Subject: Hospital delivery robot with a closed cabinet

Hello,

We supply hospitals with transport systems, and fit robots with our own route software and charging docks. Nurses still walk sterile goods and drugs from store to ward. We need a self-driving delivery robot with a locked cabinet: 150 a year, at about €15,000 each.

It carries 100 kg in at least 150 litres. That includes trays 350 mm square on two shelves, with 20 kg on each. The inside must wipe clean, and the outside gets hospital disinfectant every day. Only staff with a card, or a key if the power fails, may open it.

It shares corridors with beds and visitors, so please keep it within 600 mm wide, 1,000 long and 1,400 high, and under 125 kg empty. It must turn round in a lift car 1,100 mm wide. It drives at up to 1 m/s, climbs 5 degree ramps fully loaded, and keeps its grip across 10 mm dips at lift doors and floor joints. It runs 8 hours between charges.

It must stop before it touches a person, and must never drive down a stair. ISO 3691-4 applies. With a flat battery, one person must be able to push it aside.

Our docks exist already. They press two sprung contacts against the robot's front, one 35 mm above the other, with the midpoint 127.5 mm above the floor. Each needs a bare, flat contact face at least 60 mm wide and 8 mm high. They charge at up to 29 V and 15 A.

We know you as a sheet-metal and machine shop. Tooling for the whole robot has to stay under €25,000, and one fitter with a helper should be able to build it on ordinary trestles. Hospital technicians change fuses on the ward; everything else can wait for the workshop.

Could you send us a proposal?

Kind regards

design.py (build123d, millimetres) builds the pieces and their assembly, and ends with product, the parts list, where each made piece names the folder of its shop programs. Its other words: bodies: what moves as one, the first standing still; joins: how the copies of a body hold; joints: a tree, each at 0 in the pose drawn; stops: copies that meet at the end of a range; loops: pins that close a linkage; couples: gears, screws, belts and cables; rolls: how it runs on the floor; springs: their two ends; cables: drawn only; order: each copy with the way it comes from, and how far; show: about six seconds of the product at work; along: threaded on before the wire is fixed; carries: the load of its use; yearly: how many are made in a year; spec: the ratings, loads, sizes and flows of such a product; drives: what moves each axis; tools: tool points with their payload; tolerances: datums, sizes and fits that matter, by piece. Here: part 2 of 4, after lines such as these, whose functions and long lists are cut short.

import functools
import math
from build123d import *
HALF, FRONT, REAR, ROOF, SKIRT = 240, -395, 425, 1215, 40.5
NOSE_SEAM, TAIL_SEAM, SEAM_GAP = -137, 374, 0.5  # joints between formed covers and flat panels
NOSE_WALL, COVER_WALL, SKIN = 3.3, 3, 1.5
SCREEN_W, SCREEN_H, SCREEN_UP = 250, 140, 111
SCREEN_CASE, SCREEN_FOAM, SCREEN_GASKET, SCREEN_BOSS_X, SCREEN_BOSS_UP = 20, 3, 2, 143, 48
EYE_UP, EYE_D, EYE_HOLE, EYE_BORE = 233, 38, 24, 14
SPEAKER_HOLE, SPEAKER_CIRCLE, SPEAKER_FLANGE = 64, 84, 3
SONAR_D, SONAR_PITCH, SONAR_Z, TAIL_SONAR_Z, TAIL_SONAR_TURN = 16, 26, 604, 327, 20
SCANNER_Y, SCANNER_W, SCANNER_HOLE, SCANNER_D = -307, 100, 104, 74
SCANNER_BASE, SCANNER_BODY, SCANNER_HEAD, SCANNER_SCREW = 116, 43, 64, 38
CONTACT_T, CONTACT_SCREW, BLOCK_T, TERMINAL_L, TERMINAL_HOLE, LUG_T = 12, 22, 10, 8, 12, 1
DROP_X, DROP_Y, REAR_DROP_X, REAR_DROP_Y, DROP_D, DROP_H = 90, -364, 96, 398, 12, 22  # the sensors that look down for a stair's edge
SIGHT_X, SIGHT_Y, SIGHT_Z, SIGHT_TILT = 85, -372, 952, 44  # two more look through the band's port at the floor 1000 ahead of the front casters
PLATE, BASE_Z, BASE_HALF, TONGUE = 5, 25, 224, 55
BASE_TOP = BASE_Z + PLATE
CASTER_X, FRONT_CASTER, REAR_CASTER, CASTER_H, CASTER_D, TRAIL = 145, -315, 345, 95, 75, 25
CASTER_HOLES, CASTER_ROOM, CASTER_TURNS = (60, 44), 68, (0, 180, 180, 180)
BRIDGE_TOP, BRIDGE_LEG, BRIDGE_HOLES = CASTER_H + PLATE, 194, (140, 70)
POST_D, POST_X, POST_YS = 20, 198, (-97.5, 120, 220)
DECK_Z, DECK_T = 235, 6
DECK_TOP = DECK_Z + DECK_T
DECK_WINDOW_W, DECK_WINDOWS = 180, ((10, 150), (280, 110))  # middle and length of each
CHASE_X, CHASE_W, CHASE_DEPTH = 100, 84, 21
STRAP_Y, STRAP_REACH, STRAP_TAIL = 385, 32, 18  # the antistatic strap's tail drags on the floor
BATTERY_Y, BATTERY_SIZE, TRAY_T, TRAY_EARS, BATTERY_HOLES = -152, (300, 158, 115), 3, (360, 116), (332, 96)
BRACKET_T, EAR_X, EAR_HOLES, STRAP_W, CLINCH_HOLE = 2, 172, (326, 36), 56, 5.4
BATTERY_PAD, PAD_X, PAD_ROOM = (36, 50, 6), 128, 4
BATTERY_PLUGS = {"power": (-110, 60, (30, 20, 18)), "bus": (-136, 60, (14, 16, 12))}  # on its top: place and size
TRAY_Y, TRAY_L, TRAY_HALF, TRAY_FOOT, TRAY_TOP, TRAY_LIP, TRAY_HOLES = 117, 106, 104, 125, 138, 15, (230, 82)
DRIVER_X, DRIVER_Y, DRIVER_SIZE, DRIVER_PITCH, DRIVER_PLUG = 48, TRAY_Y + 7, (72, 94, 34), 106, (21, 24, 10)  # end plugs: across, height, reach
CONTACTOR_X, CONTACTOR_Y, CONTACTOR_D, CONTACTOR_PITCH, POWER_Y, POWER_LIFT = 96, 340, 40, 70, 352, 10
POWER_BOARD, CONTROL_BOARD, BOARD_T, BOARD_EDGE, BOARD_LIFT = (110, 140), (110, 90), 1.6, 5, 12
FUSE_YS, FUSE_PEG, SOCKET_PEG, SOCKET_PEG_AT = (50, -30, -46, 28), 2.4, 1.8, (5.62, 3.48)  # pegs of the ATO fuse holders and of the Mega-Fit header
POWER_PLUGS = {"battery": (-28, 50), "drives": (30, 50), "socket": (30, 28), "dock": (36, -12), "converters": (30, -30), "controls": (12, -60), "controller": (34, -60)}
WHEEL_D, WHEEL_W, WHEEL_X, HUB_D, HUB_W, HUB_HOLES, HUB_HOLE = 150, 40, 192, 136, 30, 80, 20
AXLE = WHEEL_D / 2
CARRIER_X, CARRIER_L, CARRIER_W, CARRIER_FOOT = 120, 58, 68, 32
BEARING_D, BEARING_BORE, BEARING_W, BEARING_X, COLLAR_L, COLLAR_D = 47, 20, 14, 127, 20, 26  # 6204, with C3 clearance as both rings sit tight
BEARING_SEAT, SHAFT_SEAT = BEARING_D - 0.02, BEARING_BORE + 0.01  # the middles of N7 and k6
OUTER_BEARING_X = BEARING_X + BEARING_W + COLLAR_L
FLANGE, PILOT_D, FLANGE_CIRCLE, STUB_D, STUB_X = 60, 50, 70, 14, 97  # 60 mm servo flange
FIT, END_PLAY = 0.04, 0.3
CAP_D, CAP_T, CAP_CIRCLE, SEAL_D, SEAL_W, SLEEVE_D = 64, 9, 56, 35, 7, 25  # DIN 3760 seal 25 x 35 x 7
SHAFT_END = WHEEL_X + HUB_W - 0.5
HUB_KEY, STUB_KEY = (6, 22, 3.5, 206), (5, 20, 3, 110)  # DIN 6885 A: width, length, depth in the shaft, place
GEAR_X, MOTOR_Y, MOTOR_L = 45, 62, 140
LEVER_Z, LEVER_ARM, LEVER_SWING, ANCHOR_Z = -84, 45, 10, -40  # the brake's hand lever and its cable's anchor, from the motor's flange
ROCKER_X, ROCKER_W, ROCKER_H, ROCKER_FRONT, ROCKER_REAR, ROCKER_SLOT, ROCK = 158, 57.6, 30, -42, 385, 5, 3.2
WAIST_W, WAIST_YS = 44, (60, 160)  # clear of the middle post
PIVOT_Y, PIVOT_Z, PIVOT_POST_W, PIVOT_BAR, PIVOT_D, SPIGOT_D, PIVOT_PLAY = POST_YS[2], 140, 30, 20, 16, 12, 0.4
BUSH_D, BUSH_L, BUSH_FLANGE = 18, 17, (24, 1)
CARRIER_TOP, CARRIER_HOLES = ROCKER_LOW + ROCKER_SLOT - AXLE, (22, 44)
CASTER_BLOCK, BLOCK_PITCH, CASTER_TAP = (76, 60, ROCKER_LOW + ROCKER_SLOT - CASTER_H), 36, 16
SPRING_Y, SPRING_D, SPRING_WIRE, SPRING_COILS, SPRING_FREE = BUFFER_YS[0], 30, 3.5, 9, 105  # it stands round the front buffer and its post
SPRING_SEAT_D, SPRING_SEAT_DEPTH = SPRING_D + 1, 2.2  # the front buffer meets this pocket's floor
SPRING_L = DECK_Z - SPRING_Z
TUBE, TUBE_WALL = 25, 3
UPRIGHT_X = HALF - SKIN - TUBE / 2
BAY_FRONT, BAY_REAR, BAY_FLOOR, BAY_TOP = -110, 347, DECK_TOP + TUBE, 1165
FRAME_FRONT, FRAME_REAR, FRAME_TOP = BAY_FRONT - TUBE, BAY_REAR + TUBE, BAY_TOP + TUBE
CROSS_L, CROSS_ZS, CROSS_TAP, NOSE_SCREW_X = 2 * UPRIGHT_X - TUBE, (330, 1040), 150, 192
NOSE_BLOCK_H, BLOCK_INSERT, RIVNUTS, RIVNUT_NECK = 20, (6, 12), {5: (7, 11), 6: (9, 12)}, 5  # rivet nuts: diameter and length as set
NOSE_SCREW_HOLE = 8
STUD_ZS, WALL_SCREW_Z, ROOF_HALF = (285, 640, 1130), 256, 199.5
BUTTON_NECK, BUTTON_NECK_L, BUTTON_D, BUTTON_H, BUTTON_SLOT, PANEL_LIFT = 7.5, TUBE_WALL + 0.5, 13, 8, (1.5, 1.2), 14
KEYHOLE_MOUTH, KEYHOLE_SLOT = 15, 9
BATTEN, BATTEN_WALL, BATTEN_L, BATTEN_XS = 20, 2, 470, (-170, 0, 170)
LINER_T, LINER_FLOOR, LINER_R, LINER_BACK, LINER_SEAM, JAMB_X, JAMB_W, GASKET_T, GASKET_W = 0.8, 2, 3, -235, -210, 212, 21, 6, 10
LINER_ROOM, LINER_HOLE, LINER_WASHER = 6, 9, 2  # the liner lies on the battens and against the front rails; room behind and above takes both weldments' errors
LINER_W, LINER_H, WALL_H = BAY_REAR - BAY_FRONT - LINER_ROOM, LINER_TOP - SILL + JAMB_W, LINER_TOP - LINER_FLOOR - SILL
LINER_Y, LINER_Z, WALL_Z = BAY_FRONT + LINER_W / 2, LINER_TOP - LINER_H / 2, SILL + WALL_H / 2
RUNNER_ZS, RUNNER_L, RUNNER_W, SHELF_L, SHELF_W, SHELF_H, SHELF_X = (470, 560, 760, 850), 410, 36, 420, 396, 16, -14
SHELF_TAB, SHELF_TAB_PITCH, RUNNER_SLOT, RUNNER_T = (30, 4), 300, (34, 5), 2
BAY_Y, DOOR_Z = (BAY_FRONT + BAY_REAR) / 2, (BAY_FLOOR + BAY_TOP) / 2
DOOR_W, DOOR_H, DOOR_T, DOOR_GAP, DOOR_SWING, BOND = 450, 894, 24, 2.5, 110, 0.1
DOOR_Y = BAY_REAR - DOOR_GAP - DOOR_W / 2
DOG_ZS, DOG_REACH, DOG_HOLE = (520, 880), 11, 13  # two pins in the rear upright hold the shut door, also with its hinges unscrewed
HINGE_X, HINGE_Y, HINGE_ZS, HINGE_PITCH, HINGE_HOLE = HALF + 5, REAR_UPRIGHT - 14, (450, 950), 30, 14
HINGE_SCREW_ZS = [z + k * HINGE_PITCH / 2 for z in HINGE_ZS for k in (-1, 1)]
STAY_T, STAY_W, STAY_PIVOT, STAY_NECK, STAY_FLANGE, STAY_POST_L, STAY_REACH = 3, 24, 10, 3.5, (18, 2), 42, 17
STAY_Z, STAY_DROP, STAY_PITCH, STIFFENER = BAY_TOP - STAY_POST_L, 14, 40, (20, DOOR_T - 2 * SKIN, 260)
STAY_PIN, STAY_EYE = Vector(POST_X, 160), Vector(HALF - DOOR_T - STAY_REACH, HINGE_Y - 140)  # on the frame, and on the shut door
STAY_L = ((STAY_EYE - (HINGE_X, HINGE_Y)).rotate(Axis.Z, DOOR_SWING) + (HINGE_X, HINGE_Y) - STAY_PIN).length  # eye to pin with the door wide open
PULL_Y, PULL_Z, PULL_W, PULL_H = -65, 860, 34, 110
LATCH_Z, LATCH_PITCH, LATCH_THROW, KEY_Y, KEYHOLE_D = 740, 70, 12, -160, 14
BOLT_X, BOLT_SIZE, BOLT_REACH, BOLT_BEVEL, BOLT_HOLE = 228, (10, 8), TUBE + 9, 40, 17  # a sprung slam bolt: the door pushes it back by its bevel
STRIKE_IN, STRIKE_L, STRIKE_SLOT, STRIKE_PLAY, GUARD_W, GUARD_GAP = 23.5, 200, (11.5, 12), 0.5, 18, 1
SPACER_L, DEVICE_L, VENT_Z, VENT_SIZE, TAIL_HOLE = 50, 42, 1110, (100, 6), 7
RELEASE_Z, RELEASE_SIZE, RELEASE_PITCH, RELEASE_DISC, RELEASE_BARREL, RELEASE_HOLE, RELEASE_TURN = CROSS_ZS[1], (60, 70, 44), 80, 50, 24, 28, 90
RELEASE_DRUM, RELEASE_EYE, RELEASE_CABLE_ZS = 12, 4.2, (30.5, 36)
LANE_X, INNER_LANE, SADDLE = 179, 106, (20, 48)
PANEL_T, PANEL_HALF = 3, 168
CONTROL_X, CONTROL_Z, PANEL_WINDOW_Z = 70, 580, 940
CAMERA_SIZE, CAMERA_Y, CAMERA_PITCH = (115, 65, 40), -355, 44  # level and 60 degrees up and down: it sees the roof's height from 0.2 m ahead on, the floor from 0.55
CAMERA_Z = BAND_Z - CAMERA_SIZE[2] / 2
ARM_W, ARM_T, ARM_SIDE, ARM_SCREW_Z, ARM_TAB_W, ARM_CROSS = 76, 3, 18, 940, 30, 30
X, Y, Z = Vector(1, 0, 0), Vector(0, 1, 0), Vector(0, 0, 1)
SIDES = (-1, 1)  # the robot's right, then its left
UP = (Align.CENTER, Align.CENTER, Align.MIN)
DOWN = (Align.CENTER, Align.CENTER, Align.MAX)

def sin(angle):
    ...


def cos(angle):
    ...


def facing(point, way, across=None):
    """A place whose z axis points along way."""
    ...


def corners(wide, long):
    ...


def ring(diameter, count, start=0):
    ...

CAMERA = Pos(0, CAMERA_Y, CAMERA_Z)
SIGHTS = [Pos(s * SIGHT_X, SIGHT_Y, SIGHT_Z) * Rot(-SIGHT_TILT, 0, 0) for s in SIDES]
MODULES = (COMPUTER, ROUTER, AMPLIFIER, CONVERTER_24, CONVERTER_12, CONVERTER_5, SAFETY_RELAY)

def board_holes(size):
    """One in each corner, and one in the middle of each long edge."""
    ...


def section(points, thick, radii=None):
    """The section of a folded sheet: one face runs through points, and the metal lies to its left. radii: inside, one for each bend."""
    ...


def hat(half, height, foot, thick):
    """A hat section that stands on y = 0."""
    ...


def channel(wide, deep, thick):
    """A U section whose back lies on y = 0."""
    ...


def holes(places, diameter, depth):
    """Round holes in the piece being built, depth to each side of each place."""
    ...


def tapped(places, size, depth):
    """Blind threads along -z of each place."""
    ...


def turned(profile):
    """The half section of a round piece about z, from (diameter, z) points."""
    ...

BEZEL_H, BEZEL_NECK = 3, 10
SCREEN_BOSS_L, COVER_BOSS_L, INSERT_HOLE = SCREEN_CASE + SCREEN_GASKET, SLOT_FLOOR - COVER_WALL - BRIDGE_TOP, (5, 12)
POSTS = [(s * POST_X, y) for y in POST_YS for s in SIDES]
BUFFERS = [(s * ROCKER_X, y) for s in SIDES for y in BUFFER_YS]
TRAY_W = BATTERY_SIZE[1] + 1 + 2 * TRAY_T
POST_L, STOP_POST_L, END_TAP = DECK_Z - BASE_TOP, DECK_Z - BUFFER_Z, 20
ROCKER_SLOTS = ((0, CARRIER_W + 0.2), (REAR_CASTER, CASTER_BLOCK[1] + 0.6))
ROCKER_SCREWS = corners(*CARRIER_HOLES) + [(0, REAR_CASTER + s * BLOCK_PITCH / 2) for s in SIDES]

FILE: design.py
def make_rocker():
    """y as in the robot; z = 0 is its underside. One piece serves left and right."""
    with BuildPart() as rocker:
        with BuildSketch():
            with Locations((0, ROCKER_FRONT)):
                Rectangle(ROCKER_W, ROCKER_REAR - ROCKER_FRONT, align=(Align.CENTER, Align.MIN))
            with Locations(*[(s * (WAIST_W + ROCKER_W) / 2, WAIST_YS[0]) for s in SIDES]):
                Rectangle(ROCKER_W, WAIST_YS[1] - WAIST_YS[0], align=(Align.CENTER, Align.MIN), mode=Mode.SUBTRACT)
        extrude(amount=ROCKER_H)
        for y, long in ROCKER_SLOTS:  # they square carrier and caster block, and take their push
            with Locations((0, y)):
                Box(ROCKER_W, long, ROCKER_SLOT, align=UP, mode=Mode.SUBTRACT)
        holes([facing((0, PIVOT_Y, ROCKER_H / 2), X)], BUSH_D, ROCKER_W)
        chamfer(rocker.edges().filter_by(GeomType.CIRCLE), 0.5)
        with Locations((0, SPRING_Y, ROCKER_H)):
            Cylinder(SPRING_SEAT_D / 2, SPRING_SEAT_DEPTH, align=DOWN, mode=Mode.SUBTRACT)
        chamfer(rocker.edges(Select.LAST).filter_by(GeomType.CIRCLE).sort_by(Axis.Z)[-1], 0.5)
        holes([Pos(p) for p in ROCKER_SCREWS], 9, ROCKER_H)
    return rocker.part


def make_rocker_spring():  # a compression spring at its fitted length, with closed and ground ends
    with BuildPart() as spring:
        with BuildSketch():
            Circle(SPRING_D / 2)
            Circle(SPRING_D / 2 - SPRING_WIRE, mode=Mode.SUBTRACT)
        extrude(amount=SPRING_L)
    return spring.part


def make_caster_block():
    with BuildPart() as spacer:
        Box(*CASTER_BLOCK, align=UP)
        tapped([facing((x, y, 0), -Z) for x, y in corners(*CASTER_HOLES)], 6, CASTER_TAP)
        tapped([Pos(0, s * BLOCK_PITCH / 2, CASTER_BLOCK[2]) for s in SIDES], 8, END_TAP)
    return spacer.part


def make_deck():
    with BuildPart() as deck:
        with BuildSketch() as outline:
            with Locations((0, (FRAME_FRONT + FRAME_REAR) / 2)):
                Rectangle(2 * (HALF - SKIN - SEAM_GAP), FRAME_REAR - FRAME_FRONT)
            with Locations(*[(s * CHASE_X, FRAME_FRONT) for s in SIDES]):  # cable notches: the converters' supply on the right, the data lines on the left
                RectangleRounded(CHASE_W, 2 * CHASE_DEPTH, 6, mode=Mode.SUBTRACT)
            fillet(outline.vertices().group_by(Axis.Y)[0] + outline.vertices().group_by(Axis.Y)[-1], 2)
            for y, long in DECK_WINDOWS:
                with Locations((0, y)):
                    RectangleRounded(DECK_WINDOW_W, long, 15, mode=Mode.SUBTRACT)
        extrude(amount=DECK_T)
        holes([Pos(p) for p in POSTS], 9, DECK_T)
        holes([Pos(p) for p in BUFFERS], 6.6, DECK_T)
    return deck.part


def make_battery_tray():
    """Closes the base plate's opening; its ears are screwed on from below."""
    with BuildPart() as tray:
        extrude(Plane.YZ * channel(TRAY_W, 24, TRAY_T), BATTERY_SIZE[0] / 2 - 4, both=True)
        with BuildSketch():
            RectangleRounded(*TRAY_EARS, 6)
        extrude(amount=TRAY_T)
        holes([Pos(p) for p in corners(*BATTERY_HOLES)], 6, 2 * TRAY_T)
        holes([Pos(p) for p in corners(*EAR_HOLES)], 4, 2 * TRAY_T)  # flush-head studs
    return tray.part


def make_battery_strap():
    with BuildPart() as strap:
        extrude(Plane.XZ * hat(BATTERY_SIZE[0] / 2 + 0.5 + BRACKET_T, BATTERY_SIZE[2] + PAD_ROOM + BRACKET_T, EAR_X, BRACKET_T), STRAP_W / 2, both=True)
        holes([Pos(p) for p in corners(*EAR_HOLES)], 5, 2 * BRACKET_T)
    return strap.part


def make_battery_pad():  # foam, squeezed from 6 to 4 between strap and battery
    with BuildPart() as pad:
        with BuildSketch():
            RectangleRounded(*BATTERY_PAD[:2], 5)
        extrude(amount=BATTERY_PAD[2])
    return pad.part


def make_driver_tray():
    """Straddles the motors ahead of the rockers' shaft; its top runs on past its legs."""
    top = TRAY_TOP - BASE_TOP
    with BuildPart() as tray:
        extrude(Plane.XZ * hat(TRAY_HALF, top, TRAY_FOOT, BRACKET_T), TRAY_L / 2, both=True)
        with BuildSketch(Plane.XY.offset(top)):
            with Locations((0, TRAY_L / 2)):
                RectangleRounded(2 * DRIVER_X + DRIVER_SIZE[0], 2 * TRAY_LIP, 5)
        extrude(amount=-BRACKET_T)
        holes([Pos(p) for p in corners(*TRAY_HOLES)], 6, 2 * BRACKET_T)
        holes([Pos(x, DRIVER_Y - TRAY_Y + y, top) for x, y in corners(2 * DRIVER_X, DRIVER_PITCH)], CLINCH_HOLE, 2 * BRACKET_T)
    return tray.part


def make_scanner_bracket():
    top = SCANNER_BASE - BRIDGE_TOP
    with BuildPart() as bracket:
        extrude(Plane.XZ * hat(SCANNER_W / 2 + 5, top, BRIDGE_HOLES[0] / 2 + 10, BRACKET_T), SCANNER_W / 2, both=True)
        holes([Pos(p) for p in corners(*BRIDGE_HOLES)], 6, 2 * BRACKET_T)
        holes([Pos(x, y, top) for x, y in corners(2 * SCANNER_SCREW, 2 * SCANNER_SCREW)], 5.5, 2 * BRACKET_T)
    return bracket.part


# ---------------------------------------------------------------- drive: z of each piece is the axle, outward

SHOULDER_Z, SHOULDER_D, PILOT_DEPTH, BOLT_SINK, CAP_TAP, CARRIER_TAP = BEARING_X - CARRIER_X, 41, 4, 18, 10, 18
CARRIER_SCREWS = [facing((y, CARRIER_TOP, ROCKER_X - CARRIER_X + x), Y) for x, y in corners(*CARRIER_HOLES)]


def carrier_outline():
    with BuildSketch() as outline:
        with Locations((0, -CARRIER_FOOT)):
            RectangleRounded(CARRIER_W, CARRIER_FOOT + CARRIER_TOP, 1, align=(Align.CENTER, Align.MIN))
    return outline.sketch


def make_wheel_carrier():
    """Holds the wheel's two bearings and the gearbox; its top, toward +y, is screwed into the rocker's slot."""
    with BuildPart() as carrier:
        extrude(carrier_outline(), CARRIER_L)
        bore = [(PILOT_D + 1, 0), (PILOT_D, 0.5), (PILOT_D, PILOT_DEPTH), (SHOULDER_D, PILOT_DEPTH), (SHOULDER_D, SHOULDER_Z), (BEARING_SEAT, SHOULDER_Z), (BEARING_SEAT, CARRIER_L - 0.5), (BEARING_SEAT + 1, CARRIER_L)]
        revolve(turned([(0, 0), *bore, (0, CARRIER_L)]), Axis.Z, mode=Mode.SUBTRACT)
        with Locations(*[Pos(x, y, CARRIER_L) for x, y in ring(FLANGE_CIRCLE, 4, 45)]):
            CounterBoreHole(2.75, 5, BOLT_SINK)
        tapped([Pos(x, y, CARRIER_L) for x, y in ring(CAP_CIRCLE, 4)], 4, CAP_TAP)
        tapped(CARRIER_SCREWS, 8, CARRIER_TAP)
    return carrier.part


CAP_SPIGOT = CARRIER_X + CARRIER_L - OUTER_BEARING_X - BEARING_W - END_PLAY
SEAL_Z = -1
CAP_OUTSIDE = [(BEARING_SEAT - FIT - 1, -CAP_SPIGOT), (BEARING_SEAT - FIT, 0.5 - CAP_SPIGOT), (BEARING_SEAT - FIT, 0), (CAP_D, 0), (CAP_D, CAP_T)]
CAP_INSIDE = [(SHOULDER_D, -CAP_SPIGOT), (SHOULDER_D, SEAL_Z - 0.5), (SEAL_D + 1, SEAL_Z - 0.5), (SEAL_D, SEAL_Z), (SEAL_D, SEAL_Z + SEAL_W), (SLEEVE_D + 2, SEAL_Z + SEAL_W), (SLEEVE_D + 2, CAP_T)]


def make_bearing_cap():
    with BuildPart() as cap:
        revolve(turned(CAP_OUTSIDE + CAP_INSIDE[::-1]), Axis.Z)
        holes([Pos(p) for p in ring(CAP_CIRCLE, 4)], 4.5, CAP_T)
    return cap.part


# from the collar to each end, with z as the distance from the robot's middle
SHAFT_OUTER = [(COLLAR_D, OUTER_BEARING_X), (SHAFT_SEAT, OUTER_BEARING_X), (SHAFT_SEAT, OUTER_BEARING_X + BEARING_W), (BEARING_BORE - FIT, OUTER_BEARING_X + BEARING_W + 1), (BEARING_BORE - FIT, SHAFT_END - 1), (BEARING_BORE - FIT - 2, SHAFT_END)]
SHAFT_INNER = [(COLLAR_D, BEARING_X + BEARING_W), (SHAFT_SEAT, BEARING_X + BEARING_W), (SHAFT_SEAT, BEARING_X), (BEARING_BORE - 2, BEARING_X - 1), (STUB_D - FIT, BEARING_X - 1), (STUB_D - FIT, STUB_X + 1), (STUB_D - FIT - 2, STUB_X)]


def make_wheel_shaft():
    with BuildPart() as shaft:
        revolve(turned([(0, STUB_X), *SHAFT_INNER[::-1], *SHAFT_OUTER, (0, SHAFT_END)]), Axis.Z)
        tapped([Pos(0, 0, SHAFT_END)], 8, END_TAP)
        for diameter, (wide, long, deep, z) in ((BEARING_BORE, HUB_KEY), (STUB_D, STUB_KEY)):
            with BuildSketch(Plane.YZ.offset(diameter / 2 - deep)):
                with Locations((0, z)):
                    SlotOverall(long, wide, rotation=90)
            extrude(amount=deep + 1, mode=Mode.SUBTRACT)
    return shaft.part


SLEEVE_L = WHEEL_X - OUTER_BEARING_X - BEARING_W
SLEEVE_OUTSIDE = [(SLEEVE_D - 1, 0), (SLEEVE_D, 1), (SLEEVE_D, SLEEVE_L)]
SLEEVE_INSIDE = [(BEARING_BORE + 1.1, 0), (BEARING_BORE + 0.1, 0.5), (BEARING_BORE + 0.1, SLEEVE_L)]


def make_seal_sleeve():
    with BuildPart() as sleeve:
        revolve(turned(SLEEVE_OUTSIDE + SLEEVE_INSIDE[::-1]), Axis.Z)
    return sleeve.part


HUB_FACE = [(HUB_D - 10, WHEEL_W), (HUB_D - 18, HUB_W)]
HUB_KEYWAY = BEARING_BORE / 2 + 2.8


def make_wheel_hub():
    with BuildPart() as hub:
        revolve(turned([(BEARING_BORE, 0.5), (BEARING_BORE + 1, 0), (HUB_D, 0), (HUB_D, WHEEL_W), *HUB_FACE, (BEARING_BORE, HUB_W)]), Axis.Z)
        with BuildSketch():
            Rectangle(HUB_KEYWAY, HUB_KEY[0], align=(Align.MIN, Align.CENTER))
            with PolarLocations(HUB_HOLES / 2, 6, 30):
                Circle(HUB_HOLE / 2)
        extrude(amount=WHEEL_W, mode=Mode.SUBTRACT)
    return hub.part


def make_tyre():  # moulded on the hub's blasted and primed rim
    with BuildPart() as tyre:
        with BuildSketch(Plane.XZ) as tread:
            with Locations((HUB_D / 2, 0)):
                Rectangle((WHEEL_D - HUB_D) / 2, WHEEL_W, align=Align.MIN)
            fillet(tread.vertices().group_by(Axis.X)[-1], 6)
        revolve(axis=Axis.Z)
    return tyre.part


def washer(outside, bore, thick):
    with BuildPart() as disc:
        with BuildSketch():
            Circle(outside / 2)
            Circle(bore / 2, mode=Mode.SUBTRACT)
        extrude(amount=thick)
    return disc.part


WHEEL_WASHER = 6


def make_wheel_washer():
    return washer(34, 8.5, WHEEL_WASHER)


# ---------------------------------------------------------------- cabinet

UPRIGHT_L, SIDE_RAIL_L = FRAME_TOP - DECK_TOP, BAY_REAR - BAY_FRONT
# holes of each tube: place along it, the axis they run along, diameter in the near wall and in the far one
RIVNUT_D = RIVNUTS[5][0]
FRONT_UPRIGHT_HOLES = [(LATCH_Z - DECK_TOP, -Y, BOLT_HOLE, BOLT_HOLE)] + [(z - DECK_TOP, -Y, RIVNUT_D, 0) for z in (WALL_SCREW_Z, LATCH_Z - LATCH_PITCH / 2, LATCH_Z + LATCH_PITCH / 2)]
REAR_UPRIGHT_HOLES = [(z - DECK_TOP, X, RIVNUT_D, 0) for z in HINGE_SCREW_ZS] + [(z - DECK_TOP, -Y, RIVNUTS[6][0], 0) for z in DOG_ZS]
CROSS_RAIL_HOLES = [(CROSS_L / 2 + s * x, Y, near, far) for s in SIDES for x, near, far in ((CROSS_TAP, RIVNUT_D, RIVNUT_D), (NOSE_SCREW_X, NOSE_SCREW_HOLE, NOSE_SCREW_HOLE), (RELEASE_PITCH / 2, RIVNUT_D, 0))]
BEARER_HOLES = [(CROSS_L / 2 + s * POST_X, Y, 15, 9) for s in SIDES]
STAY_RAIL_HOLES = [(CROSS_L / 2 + STAY_PIN.X, -Y, RIVNUTS[6][0], 0)]
BUTTON_SEATS = [z - DECK_TOP for z in STUD_ZS]


def button_way(seat):
    """A keyhole's mouth and slot; x runs up the tube. They are cut in the welded frame, all six of a side in one set-up."""
    return Pos(seat + PANEL_LIFT, 0) * Circle(KEYHOLE_MOUTH / 2, mode=Mode.PRIVATE), Pos(seat + PANEL_LIFT / 2 - 1, 0) * SlotCenterToCenter(PANEL_LIFT + 2, KEYHOLE_SLOT, mode=Mode.PRIVATE)


def tube(length, drilled=(), seats=()):
    with BuildPart() as bar:
        with BuildSketch():
            RectangleRounded(TUBE, TUBE, 1)
            Rectangle(TUBE - 2 * TUBE_WALL, TUBE - 2 * TUBE_WALL, mode=Mode.SUBTRACT)
        extrude(amount=length)
        for z, way, near, far in drilled:
            for side, diameter in ((1, near), (-1, far)):
                if diameter:
                    holes([facing(Z * z + way * side * TUBE / 2, way)], diameter, TUBE_WALL + 1)
        for seat in seats:
            with BuildSketch(Plane((0, 0, 0), Z, X)):
                add(button_way(seat))
            extrude(amount=TUBE, both=True, mode=Mode.SUBTRACT)
    return bar.part


def make_front_upright():
    return tube(UPRIGHT_L, FRONT_UPRIGHT_HOLES, BUTTON_SEATS)


def make_rear_upright():
    return tube(UPRIGHT_L, REAR_UPRIGHT_HOLES, BUTTON_SEATS)


def make_side_rail():
    return tube(SIDE_RAIL_L)


def make_cross_rail():
    return tube(CROSS_L, CROSS_RAIL_HOLES)


def make_floor_bearer():
    return tube(CROSS_L, BEARER_HOLES)


def make_stay_rail():
    return tube(CROSS_L, STAY_RAIL_HOLES)


def make_floor_batten():
    """Welded across the bearers; three of them lift the liner's floor to the sill."""
    with BuildPart() as batten:
        with BuildSketch():
            RectangleRounded(BATTEN, BATTEN, 1)
            Rectangle(BATTEN - 2 * BATTEN_WALL, BATTEN - 2 * BATTEN_WALL, mode=Mode.SUBTRACT)
        extrude(amount=BATTEN_L)
    return batten.part


LINER_MOUTH = JAMB_X - SKIN


def make_liner_wall():
    """Front wall, far wall and both far corners of the cargo bay."""
    with BuildPart() as wall:
        path = [(LINER_SEAM, LINER_W / 2), (LINER_BACK, LINER_W / 2), (LINER_BACK, -LINER_W / 2), (LINER_MOUTH, -LINER_W / 2)]
        extrude(section(path, LINER_T, [LINER_R] * 2), WALL_H / 2, both=True)
        holes([facing((s * x, -LINER_W / 2, z - WALL_Z), Y) for s in SIDES for x in (CROSS_TAP, NOSE_SCREW_X) for z in CROSS_ZS], LINER_HOLE, 2)
    return wall.part


def make_liner_back():
    """The bay's rear wall, butt welded on: the brake can't fold so deep a U."""
    with BuildPart() as back:
        with BuildSketch():
            Rectangle(LINER_MOUTH - LINER_SEAM, WALL_H, align=(Align.MIN, Align.CENTER))
        extrude(amount=LINER_T)
    return back.part


def make_liner_floor():
    with BuildPart() as plate:
        with BuildSketch() as outline:
            with Locations((LINER_BACK, 0)):
                Rectangle(LINER_MOUTH - LINER_BACK, LINER_W, align=(Align.MIN, Align.CENTER))
            fillet(outline.vertices().group_by(Axis.X)[0], LINER_R + LINER_T)
        extrude(amount=LINER_FLOOR)
    return plate.part


def make_liner_ceiling():
    with BuildPart() as ceiling:
        add(make_liner_floor())
        holes([Pos(STAY_PIN.X, STAY_PIN.Y - LINER_Y)], POST_D + LINER_ROOM, LINER_FLOOR)  # the gap round the stay's post is filled with silicone, which isn't drawn
    return ceiling.part


def frame(wide, high, rim, thick):
    with BuildPart() as flat:
        with BuildSketch():
            RectangleRounded(wide, high, 1)
            RectangleRounded(wide - 2 * rim, high - 2 * rim, 5, mode=Mode.SUBTRACT)
        extrude(amount=thick)
    return flat.part


def make_door_jamb():
    return frame(LINER_W, LINER_H, JAMB_W, SKIN)


def make_door_gasket():  # soft skinned polyurethane foam, 3 kPa, squeezed from 6 to 4: 40 N at the latch
    return frame(LINER_W - JAMB_W, LINER_H - JAMB_W, GASKET_W, GASKET_T)


def make_shelf_runner():
    """Spot welded to the liner at y = 0, and sealed along the lap. A flat ledge that wipes clean, with two slots for the shelf's tabs."""
    with BuildPart() as runner:
        extrude(Plane.YZ * section([(0, 22), (0, 0), (RUNNER_W, 0)], RUNNER_T), RUNNER_L / 2, both=True)
        with BuildSketch():
            with Locations(*[(s * SHELF_TAB_PITCH / 2, (LINER_W - SHELF_W + SKIN) / 2 - LINER_T) for s in SIDES]):
                RectangleRounded(*RUNNER_SLOT, 1)
        extrude(amount=RUNNER_T, mode=Mode.SUBTRACT)
    return runner.part


def pan(wide, long, deep, ends=None):
    """A sheet with its four edges folded up; its back lies on z = 0."""
    with BuildPart() as sheet:
        extrude(Plane.XZ * channel(wide, ends or deep, SKIN), long / 2 - 2 * SKIN - (12 if ends else 0), both=True)
        extrude(Plane.YZ * channel(long, deep, SKIN), wide / 2 - 2 * SKIN, both=True)
    return sheet.part


def make_shelf():
    """Four tabs drop into the runners' slots, so it must be lifted before it slides; it then passes jamb and open door with 5 to spare."""
    with BuildPart() as shelf:
        add(pan(SHELF_L, SHELF_W, SHELF_H, SHELF_H - 2))
        with Locations(*[(x, y, SHELF_H) for x, y in corners(SHELF_TAB_PITCH, SHELF_W - SKIN)]):
            Box(SHELF_TAB[0], SKIN, SHELF_TAB[1], align=UP)
    return shelf.part


# in the door's pieces x runs to the rear, y up and z out of the robot
DOOR_HINGE_HOLES = [(HINGE_Y - HINGE_HOLE - DOOR_Y, z + k * HINGE_PITCH / 2 - DOOR_Z) for z in HINGE_ZS for k in SIDES]
DOOR_STAY_HOLES = [(STAY_EYE.Y + k * STAY_PITCH / 2 - DOOR_Y, STAY_Z - STAY_DROP - DOOR_Z) for k in SIDES]
DOOR_DOGS = [facing((DOOR_W / 2, z - DOOR_Z, UPRIGHT_X + 0.5 - HALF), X) for z in DOG_ZS]


def bolt_way(way):
    """A notch for the bolt in a flange of the door's front edge; it opens along way * z."""
    with BuildSketch(Plane.YZ.offset(-DOOR_W / 2)) as notch:
        with Locations((LATCH_Z - DOOR_Z, BOLT_X - HALF + way * (DOOR_T - BOLT_SIZE[0] - 2) / 2)):
            RectangleRounded(2 * BOLT_SIZE[1], DOOR_T, 2)
    return notch.sketch


def make_door_skin():
    with BuildPart() as skin:
        mirror(pan(DOOR_W, DOOR_H, DOOR_T - 2), Plane.XY)
        with BuildSketch():
            with Locations((PULL_Y - DOOR_Y, PULL_Z - DOOR_Z)):
                RectangleRounded(PULL_W + 0.6, PULL_H + 0.6, 6.3)
        extrude(amount=-SKIN, mode=Mode.SUBTRACT)
        holes([Pos(p) for p in DOOR_HINGE_HOLES], 6.4, SKIN)
        holes(DOOR_DOGS, DOG_HOLE, 2 * SKIN)
        extrude(bolt_way(-1), 2 * SKIN, mode=Mode.SUBTRACT)
    return skin.part


def make_door_lining():  # its flanges, free at the corners, spring enough to take up the folds' tolerance
    with BuildPart() as lining:
        with Locations((0, 0, -DOOR_T)):
            add(pan(DOOR_W - 2 * (SKIN + BOND), DOOR_H - 2 * (SKIN + BOND), DOOR_T - 4))
        holes(DOOR_DOGS, DOG_HOLE, 3 * SKIN)
        extrude(bolt_way(1), 3 * SKIN, mode=Mode.SUBTRACT)
        holes([Pos(x, y, -DOOR_T) for x, y in DOOR_STAY_HOLES], 5.5, 2 * SKIN)
    return lining.part

def make_door_strike():
    """Bonded on the door's front edge, with x = 0 at the skin. Its inner edge pushes the bolt back, and the bolt drops in behind that web.
    Its outer edge is folded over the gap between door and panel, so that no card or blade reaches the bolt."""
    out = GUARD_GAP + SKIN
    with BuildPart() as strike:
        extrude(Plane.XZ * section([(-STRIKE_IN, 0), (out, 0), (out, GUARD_W)], SKIN), STRIKE_L / 2, both=True)
        fillet(strike.edges().filter_by(Axis.X).group_by(Axis.Z)[-1], 4)
        with BuildSketch():
            with Locations((BOLT_X - BOLT_SIZE[0] / 2 - STRIKE_PLAY - HALF, 0)):
                RectangleRounded(*STRIKE_SLOT, 0.5, align=(Align.MIN, Align.CENTER))
        extrude(amount=SKIN, mode=Mode.SUBTRACT)
    return strike.part


def make_door_stiffener():
    """Bonded between skin and lining; the stay's bracket is screwed into it."""
    with BuildPart() as bar:
        Box(*STIFFENER)
        holes([facing((0, 0, k * STAY_PITCH / 2), Y) for k in SIDES], 5, STIFFENER[1])
    return bar.part


def make_stay_bracket():
    """The stay's eye is at the origin, under the flange."""
    with BuildPart() as bracket:
        extrude(Plane.XZ * section([(STAY_REACH, -STAY_DROP - 9), (STAY_REACH, STAY_T), (-STAY_W / 2, STAY_T)], STAY_T), STAY_PITCH / 2 + 10, both=True)
        holes([Pos()], 6.4, STAY_T)
        holes([facing((STAY_REACH, k * STAY_PITCH / 2, -STAY_DROP), X) for k in SIDES], 5.5, STAY_T)
    return bracket.part


def make_door_stay():
    """Turns on the door at its eye and slides on the frame's pin; the slot's end stops the door."""
    play, start = 0.4, 38
    with BuildPart() as stay:
        with BuildSketch():
            with Locations((STAY_L / 2, 0)):
                SlotCenterToCenter(STAY_L, STAY_W)
            Circle((STAY_PIVOT + play) / 2, mode=Mode.SUBTRACT)
            with Locations(((start + STAY_L - play / 2) / 2, 0)):
                SlotCenterToCenter(STAY_L - play / 2 - start, STAY_PIVOT + play, mode=Mode.SUBTRACT)
        extrude(amount=STAY_T)
    return stay.part


STAY_BORE = 6.2
STAY_BUSH_PROFILE = [(STAY_PIVOT - 0.6, 0), (STAY_PIVOT, 0.3), (STAY_PIVOT, STAY_NECK), (STAY_FLANGE[0], STAY_NECK), (STAY_FLANGE[0], STAY_NECK + STAY_FLANGE[1])]


def make_stay_bush():  # clamped fast; its neck is 0.5 longer than the stay is thick
    with BuildPart() as bush:
        revolve(turned([(STAY_BORE, 0), *STAY_BUSH_PROFILE, (STAY_BORE, STAY_BUSH_PROFILE[-1][1])]), Axis.Z)
    return bush.part


def make_stay_post():
    return washer(POST_D, STAY_BORE, STAY_POST_L)


def make_door_pull():
    with BuildPart() as pull:
        with BuildSketch():
            RectangleRounded(PULL_W + 12, PULL_H + 12, 10)
        extrude(amount=2)
        with BuildSketch():
            RectangleRounded(PULL_W, PULL_H, 6)
        extrude(amount=-18)
        with BuildSketch(Plane.XY.offset(-16)):
            RectangleRounded(PULL_W - 5, PULL_H - 5, 4)
        extrude(amount=16, mode=Mode.SUBTRACT)
        with BuildSketch():
            with Locations((3, 0)):  # leaves a lip for the fingers
                RectangleRounded(PULL_W - 11, PULL_H - 5, 4)
        extrude(amount=2, mode=Mode.SUBTRACT)
    return pull.part


def make_electronics_plate():
    """x across and y up, as in the robot; z points to the nose."""
    with BuildPart() as plate:
        with BuildSketch():
            with Locations((0, sum(CROSS_ZS) / 2)):
                RectangleRounded(2 * PANEL_HALF, CROSS_ZS[1] - CROSS_ZS[0] + TUBE, 6)
            with Locations(*[(s * 105, PANEL_WINDOW_Z) for s in SIDES]):
                RectangleRounded(80, 130, 12, mode=Mode.SUBTRACT)
        extrude(amount=PANEL_T)
        holes([Pos(s * CROSS_TAP, z) for s in SIDES for z in CROSS_ZS], 6, PANEL_T)
        holes([Pos(x + s * pitch / 2, z) for x, z, _, pitch in MODULES for s in SIDES], CLINCH_HOLE, PANEL_T)
        holes([Pos(x, ARM_SCREW_Z + y) for x, y in corners(CAMERA_PITCH, 30)], CLINCH_HOLE, PANEL_T)
        holes([Pos(CONTROL_X + x, CONTROL_Z + y) for x, y in board_holes(CONTROL_BOARD)], 4.2, PANEL_T)
    return plate.part


def make_camera_arm():
    """A channel that reaches from the electronics plate to the band. The camera sits on its tongue; a tab on each side is folded up and holds a drop sensor."""
    root, bend, low = FRAME_FRONT - PANEL_T, 2 * ARM_T, CAMERA_Z - ARM_T
    knee, tip = SIGHT_Y + (SIGHT_Z - CAMERA_Z) * cos(SIGHT_TILT) / sin(SIGHT_TILT), (SIGHTS[0] * Pos(0, -ARM_TAB_W / 2)).position
    with BuildPart() as arm:
        extrude(Plane.YZ * section([(CAMERA_Y - 12, low), (root, low), (root, ARM_SCREW_Z + 25)], ARM_T), ARM_W / 2 - bend, both=True)
        sides = section([(ARM_W / 2, CAMERA_Z - ARM_SIDE), (ARM_W / 2, CAMERA_Z), (-ARM_W / 2, CAMERA_Z), (-ARM_W / 2, CAMERA_Z - ARM_SIDE)], ARM_T)
        extrude(Plane.XZ.offset(-knee - ARM_CROSS - bend) * sides, root - knee - ARM_CROSS - 3 * bend, dir=Y)
        with Locations((0, knee + ARM_CROSS, low)):
            Box(2 * SIGHT_X, ARM_CROSS - bend, ARM_T, align=(Align.CENTER, Align.MAX, Align.MIN))
        tab = section([(knee + ARM_CROSS, CAMERA_Z), (knee, CAMERA_Z), (tip.Y, tip.Z)], ARM_T)
        for side in SIDES:
            extrude(Plane.YZ.offset(side * SIGHT_X) * tab, ARM_TAB_W / 2, both=True)
        holes(SIGHTS, DROP_D + 0.5, bend)
        holes([CAMERA * Pos(s * CAMERA_PITCH / 2, 0) for s in SIDES], 4.5, bend)
        holes([facing((x, root, ARM_SCREW_Z + z), Y) for x, z in corners(CAMERA_PITCH, 30)], 4.5, bend)
    return arm.part


def board(size, pegs=()):
    with BuildPart() as card:
        with BuildSketch():
            RectangleRounded(*size, 3)
            with Locations(*board_holes(size)):
                Circle(1.6, mode=Mode.SUBTRACT)
        extrude(amount=BOARD_T)
        for places, diameter in pegs:
            holes(places, diameter, BOARD_T)
    return card.part


def make_power_board():
    return board(POWER_BOARD, [([Pos(0, y) for y in FUSE_YS], FUSE_PEG), ([Pos(POWER_PLUGS["socket"]) * Pos(SOCKET_PEG_AT)], SOCKET_PEG)])


def make_controller_board():
    return board(CONTROL_BOARD)


# ---------------------------------------------------------------- bought parts

HEADS = {"ISO7380": {3: (5.7, 1.65), 4: (7.6, 2.2), 5: (9.5, 2.75), 6: (10.5, 3.3), 8: (14, 4.4)}, "ISO4762": {4: (7, 4), 5: (8.5, 5), 6: (10, 6), 8: (13, 8)}, "TAPPING": {2.9: (5.5, 2.4)}}


@functools.cache
def screw(standard, size, length):
    head, high = HEADS[standard][size]
    crown = [(head, high)] if standard == "ISO4762" else [(head, 0.15 * high), (0.85 * head, 0.55 * high), (0.5 * head, high)]
    with BuildPart() as bolt:
        revolve(turned([(0, -length), (size - 1, -length), (size, 0.5 - length), (size, 0), (head, 0), *crown, (0, high)]), Axis.Z)
        with BuildSketch(Plane.XY.offset(high)):
            RegularPolygon(0.3 * size, 6, major_radius=False)
        extrude(amount=-0.55 * high, mode=Mode.SUBTRACT)
    return bolt.part


def set_screw(size, length):
    with BuildPart() as grub:
        revolve(turned([(0, -length), (size - 1.2, -length), (size, 0.6 - length), (size, 0), (0, 0)]), Axis.Z)
        with BuildSketch():
            RegularPolygon(size / 4, 6, major_radius=False)
        extrude(amount=-size / 2, mode=Mode.SUBTRACT)
    return grub.part


def nut(size, flats, high):
    with BuildPart() as hexagon:
        with BuildSketch():
            RegularPolygon(flats / 2, 6, major_radius=False)
            Circle(size / 2, mode=Mode.SUBTRACT)
        extrude(amount=high)
    return hexagon.part


def lathed(*profile):
    with BuildPart() as body:
        revolve(turned(profile), Axis.Z)
    return body.part


def sleeve(outside, bore, low, high):
    return lathed((bore, low), (outside, low), (outside, high), (bore, high))


def pivot_bush():
    """Its flange lies on z = 0."""
    (wide, thick), bore, tight = BUSH_FLANGE, PIVOT_D + 0.04, BUSH_D + 0.06
    return lathed((bore, thick - BUSH_L), (tight - 0.6, thick - BUSH_L), (tight, thick - BUSH_L + 0.6), (tight, 0), (wide, 0), (wide, thick), (bore, thick))


def clinch_nut(size, shank, body):
    return lathed((size, -0.9), (shank, -0.9), (shank, 0), (body, 0), (body, 2), (size, 2))


def stud(length):
    return lathed((0, 0), (4, 0), (4, length - 0.5), (3, length), (0, length))


def rivet_nut(size):  # the bulge that it forms behind the tube's wall isn't drawn
    outside, long = RIVNUTS[size]
    return lathed((size + 0.4, 0), (outside, 0), (outside, -long), (size, -long), (size, -RIVNUT_NECK), (size + 0.4, -RIVNUT_NECK))


def block(wide, long, high, radius=1):
    with BuildPart() as box:
        with BuildSketch():
            RectangleRounded(wide, long, radius)
        extrude(amount=high)
    return box.part


def key(wide, long):
    """DIN 6885 A, lying along z with its underside at x = 0."""
    with BuildPart() as bar:
        with BuildSketch(Plane.YZ):
            SlotOverall(long, wide, rotation=90)
        extrude(amount=wide)
    return bar.part


def caster_plate():
    with BuildPart() as plate:
        with BuildSketch():
            RectangleRounded(CASTER_HOLES[0] + 16, CASTER_HOLES[1] + 16, 6)
        extrude(amount=-3)
        revolve(turned([(0, -3), (0, -17), (20, -17), (20, -15.1), (12, -15.1), (12, -8), (54, -8), (54, -3)]), Axis.Z)
        holes([Pos(p) for p in corners(*CASTER_HOLES)], 6.6, 3)
    return plate.part


CASTER_AXLE = CASTER_D / 2 - CASTER_H


def caster_fork():
    with BuildPart() as fork:
        with BuildSketch(Plane.YZ):
            with Locations((-TRAIL, CASTER_AXLE)):
                Circle(10)
            with Locations((0, -14)):
                Rectangle(42, 2)
            make_hull()
        extrude(amount=17, both=True)
        with Locations((0, 0, -13)):
            Box(29, 120, 80, align=DOWN, mode=Mode.SUBTRACT)
        revolve(turned([(12.1, -8.05), (12.1, -15), (55, -15), (55, -8.05)]), Axis.Z)
        with Locations(facing((0, -TRAIL, CASTER_AXLE), X)):
            Cylinder(4, 40)
    return fork.part


def caster_wheel():
    with BuildPart() as wheel:
        Cylinder(CASTER_D / 2, 24)
        fillet(wheel.edges().filter_by(GeomType.CIRCLE), 4)
        Cylinder(9, 28.8)
        Cylinder(4.05, 30, mode=Mode.SUBTRACT)
    return wheel.part


# the gearbox lies in the robot's axes, with its origin on the axle at the robot's middle
GEAR_FLANGE, OUTPUT_D, INPUT_D, PLANET_X, PLANET_D, PLANET_L = 12, 25, 22, 86, 44, 14
GEAR_TAPS = [((CARRIER_X, a, b), -X) for a, b in ring(FLANGE_CIRCLE, 4, 45)] + [((GEAR_X + a, MOTOR_Y, b), -Y) for a, b in ring(FLANGE_CIRCLE, 4, 45)]


def gearbox_case():
    with BuildPart() as case:
        with Locations((GEAR_X, 0, 0)):
            Box(FLANGE, FLANGE, FLANGE)
        chamfer(case.edges(), 3)
        for place, reach in ((facing((CARRIER_X, 0, 0), X), CARRIER_X - GEAR_X), (facing((GEAR_X, MOTOR_Y, 0), Y), MOTOR_Y)):
            with BuildSketch(place):
                RectangleRounded(FLANGE, FLANGE, 4)
            extrude(amount=-GEAR_FLANGE)
            with Locations(place):
                Cylinder(FLANGE / 2 - 3, reach, align=DOWN)
        with Locations(facing((CARRIER_X, 0, 0), X)):
            Cylinder((PILOT_D - FIT) / 2, 3, align=UP)
        with Locations(facing((CARRIER_X + 3, 0, 0), X)):
            Cylinder(OUTPUT_D / 2 + 0.03, CARRIER_X + 3 - GEAR_X, align=DOWN, mode=Mode.SUBTRACT)
        with Locations(facing((PLANET_X, 0, 0), X)):
            Cylinder(PLANET_D / 2 + 0.5, PLANET_L + 0.2, mode=Mode.SUBTRACT)
        with Locations(facing((GEAR_X, MOTOR_Y, 0), Y)):
            Cylinder(PILOT_D / 2, 4, align=DOWN, mode=Mode.SUBTRACT)
            Cylinder(INPUT_D / 2 + 0.03, MOTOR_Y, align=DOWN, mode=Mode.SUBTRACT)
        with Locations(*[facing(p, way) for p, way in GEAR_TAPS]):
            Cylinder(2.5, GEAR_FLANGE, align=UP, mode=Mode.SUBTRACT)
    return case.part


def gearbox_output():
    """The hollow keyed output; z as for the wheel shaft."""
    with BuildPart() as output:
        revolve(turned([(0, GEAR_X + 4.3), (8, GEAR_X + 4.3), (OUTPUT_D, GEAR_X + OUTPUT_D / 2 + 0.3), (OUTPUT_D, CARRIER_X + 3), (STUB_D, CARRIER_X + 3), (STUB_D, STUB_X - 2), (0, STUB_X - 2)]), Axis.Z)
        with Locations((0, 0, PLANET_X)):
            Cylinder(PLANET_D / 2, PLANET_L)
        with Locations((0, 0, STUB_X - 2)):
            Box(STUB_D / 2 + 2.3, STUB_KEY[0], 40, align=(Align.MIN, Align.CENTER, Align.MIN), mode=Mode.SUBTRACT)
    return output.part


# the motor's flange is z = 0, its shaft points to +z and its plugs to +y
MOTOR_FLANGE, MOTOR_SHAFT = 8, 30


def motor_case():
    with BuildPart() as case:
        with BuildSketch():
            RectangleRounded(FLANGE, FLANGE, 4)
        extrude(amount=-MOTOR_FLANGE)
        for start, end, wide in ((MOTOR_FLANGE, 76, FLANGE), (76, 78, FLANGE - 2), (78, 114, FLANGE), (114, MOTOR_L, FLANGE - 4)):  # stator, joint, brake, encoder
            with BuildSketch(Plane.XY.offset(-start)):
                Rectangle(wide, wide)
                Rectangle(FLANGE, FLANGE, rotation=45, mode=Mode.INTERSECT)
            extrude(amount=start - end)
        Cylinder((PILOT_D - FIT) / 2, 3, align=UP)
        with Locations((0, FLANGE / 2 + 3, -96), (0, FLANGE / 2 + 1, -127)):
            Box(20, 10, 16)
        with Locations((0, FLANGE / 2, ANCHOR_Z)):  # the release cable's sheath ends here
            Box(12, LEVER_ARM - FLANGE / 2 + 5, 6, align=(Align.CENTER, Align.MIN, Align.CENTER))
        holes([Pos(0, LEVER_ARM, ANCHOR_Z)], 5.2, 4)
        holes([facing((s * FLANGE / 2, 0, LEVER_Z), X) for s in SIDES], 6.06, 5)
        revolve(turned([(0, 3), (0, -125), (8.06, -125), (8.06, -70.1), (32.6, -70.1), (32.6, -13.9), (15.06, -13.9), (15.06, 3)]), Axis.Z, mode=Mode.SUBTRACT)
        holes([Pos(p) for p in ring(FLANGE_CIRCLE, 4, 45)], 5.5, MOTOR_FLANGE)
    return case.part


def brake_lever():
    """The yoke that lifts the brake's plate off its disc when it is pulled toward the flange."""
    with BuildPart() as yoke:
        with Locations((0, -5, LEVER_Z)):
            Box(FLANGE + 6.4, LEVER_ARM + 9, 8, align=(Align.CENTER, Align.MIN, Align.CENTER))
            Box(FLANGE + 0.4, LEVER_ARM + 1, 8, align=(Align.CENTER, Align.MIN, Align.CENTER), mode=Mode.SUBTRACT)
        with Locations(*[facing((s * (FLANGE / 2 - 4), 0, LEVER_Z), X * s) for s in SIDES]):
            Cylinder(3, 5, align=UP)
    return yoke.part


def motor_rotor():
    return lathed((0, -124), (8, -124), (8, -70), (32, -70), (32, -14), (15, -14), (15, 3), (STUB_D, 3), (STUB_D, MOTOR_SHAFT), (0, MOTOR_SHAFT))


def gearbox_input():
    """The clamp hub that takes the motor's shaft; z as for the motor."""
    return lathed((0, MOTOR_SHAFT + 2), (STUB_D, MOTOR_SHAFT + 2), (STUB_D, 5), (INPUT_D, 5), (INPUT_D, MOTOR_Y - INPUT_D / 2), (8, MOTOR_Y - 4), (0, MOTOR_Y - 4))


def battery():
    with BuildPart() as pack:
        Box(*BATTERY_SIZE, align=UP)
        fillet(pack.edges(), 4)
        for x, y, size in BATTERY_PLUGS.values():
            with Locations((x, y, BATTERY_SIZE[2])):
                Box(*size, align=UP)
    return pack.part


def module(size, pitch, fins=0):
    """A cased unit on two ears along x, with a row of plugs at each end."""
    wide, long, high = size
    with BuildPart() as unit:
        with BuildSketch():
            RectangleRounded(wide, long, 3)
        extrude(amount=high)
        with BuildSketch():
            RectangleRounded(pitch + 10, long * 0.6, 3)
        extrude(amount=2)
        with Locations(*[(0, s * long / 2, high / 2) for s in SIDES]):
            Box(wide * 0.8, 12, 12)
        if fins:
            with Locations((0, 0, high)):
                with GridLocations(wide * 0.9 / fins, 1, fins, 1):
                    Box(wide * 0.5 / fins, long, high * 0.4, mode=Mode.SUBTRACT)
        holes([Pos(s * pitch / 2, 0) for s in SIDES], 4.5, 2)
    return unit.part


def servo_driver():
    (wide, long, high), (across, up, reach) = DRIVER_SIZE, DRIVER_PLUG
    with BuildPart() as driver:
        with BuildSketch():
            RectangleRounded(wide, DRIVER_PITCH + 12, 3)
        extrude(amount=3)
        Box(wide, long, high, align=UP)
        with Locations(*[(x, y, up) for x, y in corners(2 * across, long)]):  # motor and encoder plugs in front, the supply in and out behind
            Box(24, 2 * reach, 12)
        with Locations((0, -30, high)):  # bus and stop circuit, in and out
            Box(wide - 10, 12, 10, align=UP)
        with Locations((0, 12, high)):
            with GridLocations(9, 1, 7, 1):
                Box(2, long - 34, 8, align=UP)
        holes([Pos(0, s * DRIVER_PITCH / 2) for s in SIDES], 4.5, 3)
    return driver.part


def contactor():
    with BuildPart() as relay:
        with BuildSketch():
            SlotOverall(CONTACTOR_PITCH + 16, 24, rotation=90)
        extrude(amount=4)
        Cylinder(CONTACTOR_D / 2, 52, align=UP)
        with Locations(*[(s * 11, 0, 52) for s in SIDES]):
            Cylinder(5, 10, align=UP)
        holes([Pos(0, s * CONTACTOR_PITCH / 2) for s in SIDES], 5.5, 4)
    return relay.part


SCANNER_PLUGS = (14, 30)  # supply with field outputs, and Ethernet


def scanner_housing():
    with BuildPart() as housing:
        with BuildSketch():
            RectangleRounded(SCANNER_W, SCANNER_W, 4)
        extrude(amount=SCANNER_BODY)
        with Locations(*[facing((25, SCANNER_W / 2, z), Y) for z in SCANNER_PLUGS]):
            Cylinder(7, 8, align=UP)
        with Locations(*corners(2 * SCANNER_SCREW, 2 * SCANNER_SCREW)):
            Cylinder(2.5, 11, align=UP, mode=Mode.SUBTRACT)
    return housing.part


def scanner_head():
    with BuildPart() as head:
        Cylinder(SCANNER_D / 2, SCANNER_HEAD, align=UP)
        fillet(head.edges().filter_by(GeomType.CIRCLE).sort_by(Axis.Z)[-1], 4)
    return head.part


def touchscreen():
    """The glass lies flush at z = 0."""
    with BuildPart() as screen:
        with BuildSketch():
            RectangleRounded(SCREEN_W - 0.8, SCREEN_H - 0.8, 2.6)
        extrude(amount=-NOSE_WALL - SCREEN_GASKET)
        with BuildSketch(Plane.XY.offset(-NOSE_WALL - SCREEN_GASKET)):
            RectangleRounded(SCREEN_W + 18, SCREEN_H + 14, 4)
        extrude(amount=-SCREEN_CASE)
        with Locations((60, 0, -NOSE_WALL - SCREEN_BOSS_L)):
            Box(40, 14, 16)
    return screen.part


def face_camera():
    with BuildPart() as camera:
        with Locations((0, 0, -BEZEL_NECK)):
            Cylinder(EYE_BORE / 2 - 0.1, BEZEL_NECK + 1, align=UP)
            Box(30, 30, 14, align=DOWN)
    return camera.part


def depth_camera():
    wide, long, high = CAMERA_SIZE
    with BuildPart() as camera:
        with BuildSketch(Plane.XZ):
            with Locations((0, high / 2)):
                RectangleRounded(wide, high, 10)
        extrude(amount=long / 2, both=True)
        holes([facing((x, -long / 2, high / 2), Y) for x in (-30, 0, 30)], 14, 1)
        with Locations(*[(s * CAMERA_PITCH / 2, 0, 0) for s in SIDES]):
            Cylinder(2, 9, align=UP, mode=Mode.SUBTRACT)
    return camera.part


def panel_device(*head):
    """A one-piece 22 mm button or socket: its head stands on z = 0, its threaded body lies behind the panel."""
    return lathed((0, -DEVICE_L), (20, -DEVICE_L), (20, -16), (22, -16), (22, 0), *head)


def main_switch():
    """Its body lies behind the panel; its neck comes through, and takes the nut outside."""
    with BuildPart() as switch:
        with BuildSketch(Plane.XY.offset(-COVER_WALL)):
            RectangleRounded(48, 48, 4)
        extrude(amount=COVER_WALL - DEVICE_L)
        revolve(turned([(0, -COVER_WALL), (22, -COVER_WALL), (22, 6), (0, 6)]), Axis.Z)
        with BuildSketch(Plane.XY.offset(6)):
            SlotOverall(19, 6, rotation=90)
        extrude(amount=9)
    return switch.part


def sonar():
    """Its rubber sleeve grips in the hole of any wall from 2 to 6 thick, with a barb behind."""
    tight = SONAR_D + 0.4
    return lathed((0, -20), (SONAR_D - 1, -20), (SONAR_D - 1, -10), (SONAR_D + 1.2, -6.2), (tight, -6), (tight, 0), (18, 0), (17, 1), (13, 1), (13, 0.4), (0, 0.4))


def drop_sensor():
    """Its collar lies on z = 0; it looks along -z."""
    return lathed((0, -15), (DROP_D, -15), (DROP_D, 0), (16, 0), (16, 4), (DROP_D, 4), (DROP_D, DROP_H), (0, DROP_H))


def ring_lug():
    """Its ring lies on z = 0; the cable leaves along -x."""
    with BuildPart() as lug:
        with BuildSketch():
            Circle(5)
            Rectangle(12, 5, align=(Align.MAX, Align.CENTER))
            Circle(2.65, mode=Mode.SUBTRACT)
        extrude(amount=LUG_T)
        with Locations(facing((-8, 0, 3), -X)):
            Cylinder(2.8, 9, align=UP)
    return lug.part


def release_case():
    """Sits on z = 0. The knob's pin runs in a quarter groove of its face, with a detent at each end."""
    wide, high, deep = RELEASE_SIZE
    with BuildPart() as case:
        with BuildSketch():
            RectangleRounded(wide, high, 4)
        extrude(amount=deep)
        with BuildSketch():
            RectangleRounded(RELEASE_PITCH + 14, 20, 3)
        extrude(amount=3)
        revolve(turned([(0, deep), (RELEASE_DRUM + 0.06, deep), (RELEASE_DRUM + 0.06, deep - 16), (24.2, deep - 16), (24.2, deep - 26.1), (0, deep - 26.1)]), Axis.Z, mode=Mode.SUBTRACT)
        with BuildSketch(Plane.XY.offset(deep)):
            SlotArc(CenterArc((0, 0), 18, 0, RELEASE_TURN, mode=Mode.PRIVATE), 5.04)
        extrude(amount=-5, mode=Mode.SUBTRACT)
        holes([Pos(s * RELEASE_PITCH / 2, 0) for s in SIDES], 5.5, 3)
        holes([facing((-RELEASE_EYE, high / 2, z), Y) for z in RELEASE_CABLE_ZS], 5.2, high / 2)
    return case.part


def release_knob():
    """A lock barrel that ends flush with the rear cover, and turns only with the staff's key. Its spindle winds both cables in by 9, of which the levers take 8."""
    deep, face = RELEASE_SIZE[2], REAR - FRAME_REAR
    with BuildPart() as knob:
        spindle = [(0, deep - 26), (24, deep - 26), (24, deep - 16.1), (RELEASE_DRUM, deep - 16.1), (RELEASE_DRUM, deep + 0.2)]
        revolve(turned([*spindle, (RELEASE_DISC, deep + 0.2), (RELEASE_DISC, deep + 3), (RELEASE_BARREL, deep + 3), (RELEASE_BARREL, face - 1), (RELEASE_BARREL - 2, face), (0, face)]), Axis.Z)
        with Locations((0, 0, face)):
            Box(2.5, 8, 22, align=DOWN, mode=Mode.SUBTRACT)
        with Locations((18, 0, deep + 0.2)):
            Cylinder(2.5, 4, align=DOWN)
    return knob.part


def speaker():
    """Its flange lies on z = 0; the magnet points to +z."""
    with BuildPart() as driver:
        revolve(turned([(0, 12), (20, 12), (SPEAKER_HOLE - 2, 0), (SPEAKER_CIRCLE + 10, 0), (SPEAKER_CIRCLE + 10, SPEAKER_FLANGE), (SPEAKER_HOLE + 4, SPEAKER_FLANGE), (40, 16), (40, 28), (0, 28)]), Axis.Z)
        holes([Pos(p) for p in ring(SPEAKER_CIRCLE, 4, 45)], 3.4, SPEAKER_FLANGE)
    return driver.part


def hinge_leaf(fixed):
    """Half a surface hinge about z; the fixed half lies toward +y and has the pin."""
    way = 1 if fixed else -1
    with BuildPart() as leaf:
        with Locations((-3, way * 15.5, 0)):
            Box(4, 21, 50)
        for z, long in ((-18.8, 12.4), (18.8, 12.4)) if fixed else ((0, 25),):
            with Locations((0, 0, z)):
                Cylinder(4.5, long)
            with Locations((-2.7, way * 3, z)):
                Box(3.4, 6, long)
        Cylinder(2 if fixed else 2.05, 50, mode=Mode.ADD if fixed else Mode.SUBTRACT)
        holes([facing((-3, way * HINGE_HOLE, k * HINGE_PITCH / 2), X) for k in SIDES], 5.5, 2)
    return leaf.part


# the latch sits on z = 0, its bolt points to -z, x is outward and y is up
BOLT_OFF = BOLT_X - UPRIGHT_X


def latch_case():
    with BuildPart() as case:
        with Locations((-2, 0, 0)):
            Box(22, 54, 52, align=UP)
            Box(22, LATCH_PITCH + 14, 3, align=UP)
        with Locations(facing((9, 18, FRAME_FRONT - KEY_Y), X)):
            Cylinder(6, 0.5, align=UP)
        with Locations((BOLT_OFF, 0, 0)):
            Box(BOLT_SIZE[0] + 0.1, BOLT_SIZE[1] + 0.1, 8, align=UP, mode=Mode.SUBTRACT)
        with Locations((BOLT_OFF, 0, 8)):
            Box(BOLT_SIZE[0] + 0.1, BOLT_SIZE[1] + 6.2, 20 + LATCH_THROW, align=UP, mode=Mode.SUBTRACT)
        holes([Pos(0, s * LATCH_PITCH / 2) for s in SIDES], 5.5, 3)
    return case.part


def latch_bolt():
    """Its bevel faces the closing door, and runs out behind the strike's face."""
    wide, high = BOLT_SIZE
    inner, outer = BOLT_OFF - wide / 2, BOLT_OFF + wide / 2
    with BuildPart() as bolt:
        with BuildSketch(Plane.XZ):
            Polygon((inner, -BOLT_REACH), (inner + 0.5, -BOLT_REACH), (outer, (wide - 0.5) * math.tan(math.radians(BOLT_BEVEL)) - BOLT_REACH), (outer, 8), (inner, 8), align=None)
        extrude(amount=high / 2, both=True)
        with Locations((BOLT_OFF, 0, 8)):
            Box(wide, high + 6, 20, align=UP)
    return bolt.part


def hexagon_spacer(size, flats, long, stud_l, tap):
    with BuildPart() as spacer:
        with BuildSketch():
            RegularPolygon(flats / 2, 6, major_radius=False)
        extrude(amount=long)
        Cylinder(size / 2, stud_l, align=DOWN)
        with Locations((0, 0, long)):
            Cylinder(size / 2, tap, align=DOWN, mode=Mode.SUBTRACT)
    return spacer.part


def edge_grommet():
    """Lines a cable notch in the deck; the deck's front edge is y = 0."""
    with BuildPart() as grommet:
        for z, high, grow in ((-2, 2, 3), (0, DECK_T, 0), (DECK_T, 2, 3)):
            with BuildSketch(Plane.XY.offset(z)):
                RectangleRounded(CHASE_W + 2 * grow, 2 * (CHASE_DEPTH + grow), 6 + grow)
                RectangleRounded(CHASE_W - 4, 2 * CHASE_DEPTH - 4, 4, mode=Mode.SUBTRACT)
            extrude(amount=high)
        split(bisect_by=Plane.XZ.offset(-2), keep=Keep.BOTTOM)
    return grommet.part


def cable_saddle():
    """Stands on z = 0; the cables run through it along y."""
    wide, high = SADDLE
    with BuildPart() as saddle:
        Box(wide + 6, 20, 1.5, align=UP)
        Box(wide + 3, 8, high + 3, align=UP)
        with Locations((0, 0, 1.5)):
            Box(wide, 8, high, align=UP, mode=Mode.SUBTRACT)
    return saddle.part


def antistatic_strap():
    with BuildPart() as strap:
        extrude(Plane.YZ * section([(STRAP_REACH + STRAP_TAIL, 1.5 - BASE_Z), (STRAP_REACH, 1.5 - BASE_Z), (14, 0), (-10, 0)], 1.5, [3, 3]), 10, both=True)
        holes([Pos(0, 0)], 5.5, 3)
    return strap.part


# ---------------------------------------------------------------- places; a fastener's z points to where it comes from

OVER = Rot(180, 0, 0)
AXLES = [facing((0, 0, AXLE), X * s) for s in SIDES]
GEARBOXES = [Pos(0, 0, AXLE) * Rot(0, 180, 0), Pos(0, 0, AXLE)]
MOTORS = [facing((s * GEAR_X, MOTOR_Y, AXLE), -Y) for s in SIDES]
CASTERS = [Pos(s * x, y, CASTER_H) for x, y in ((CASTER_X, FRONT_CASTER), (ROCKER_X, REAR_CASTER)) for s in SIDES]
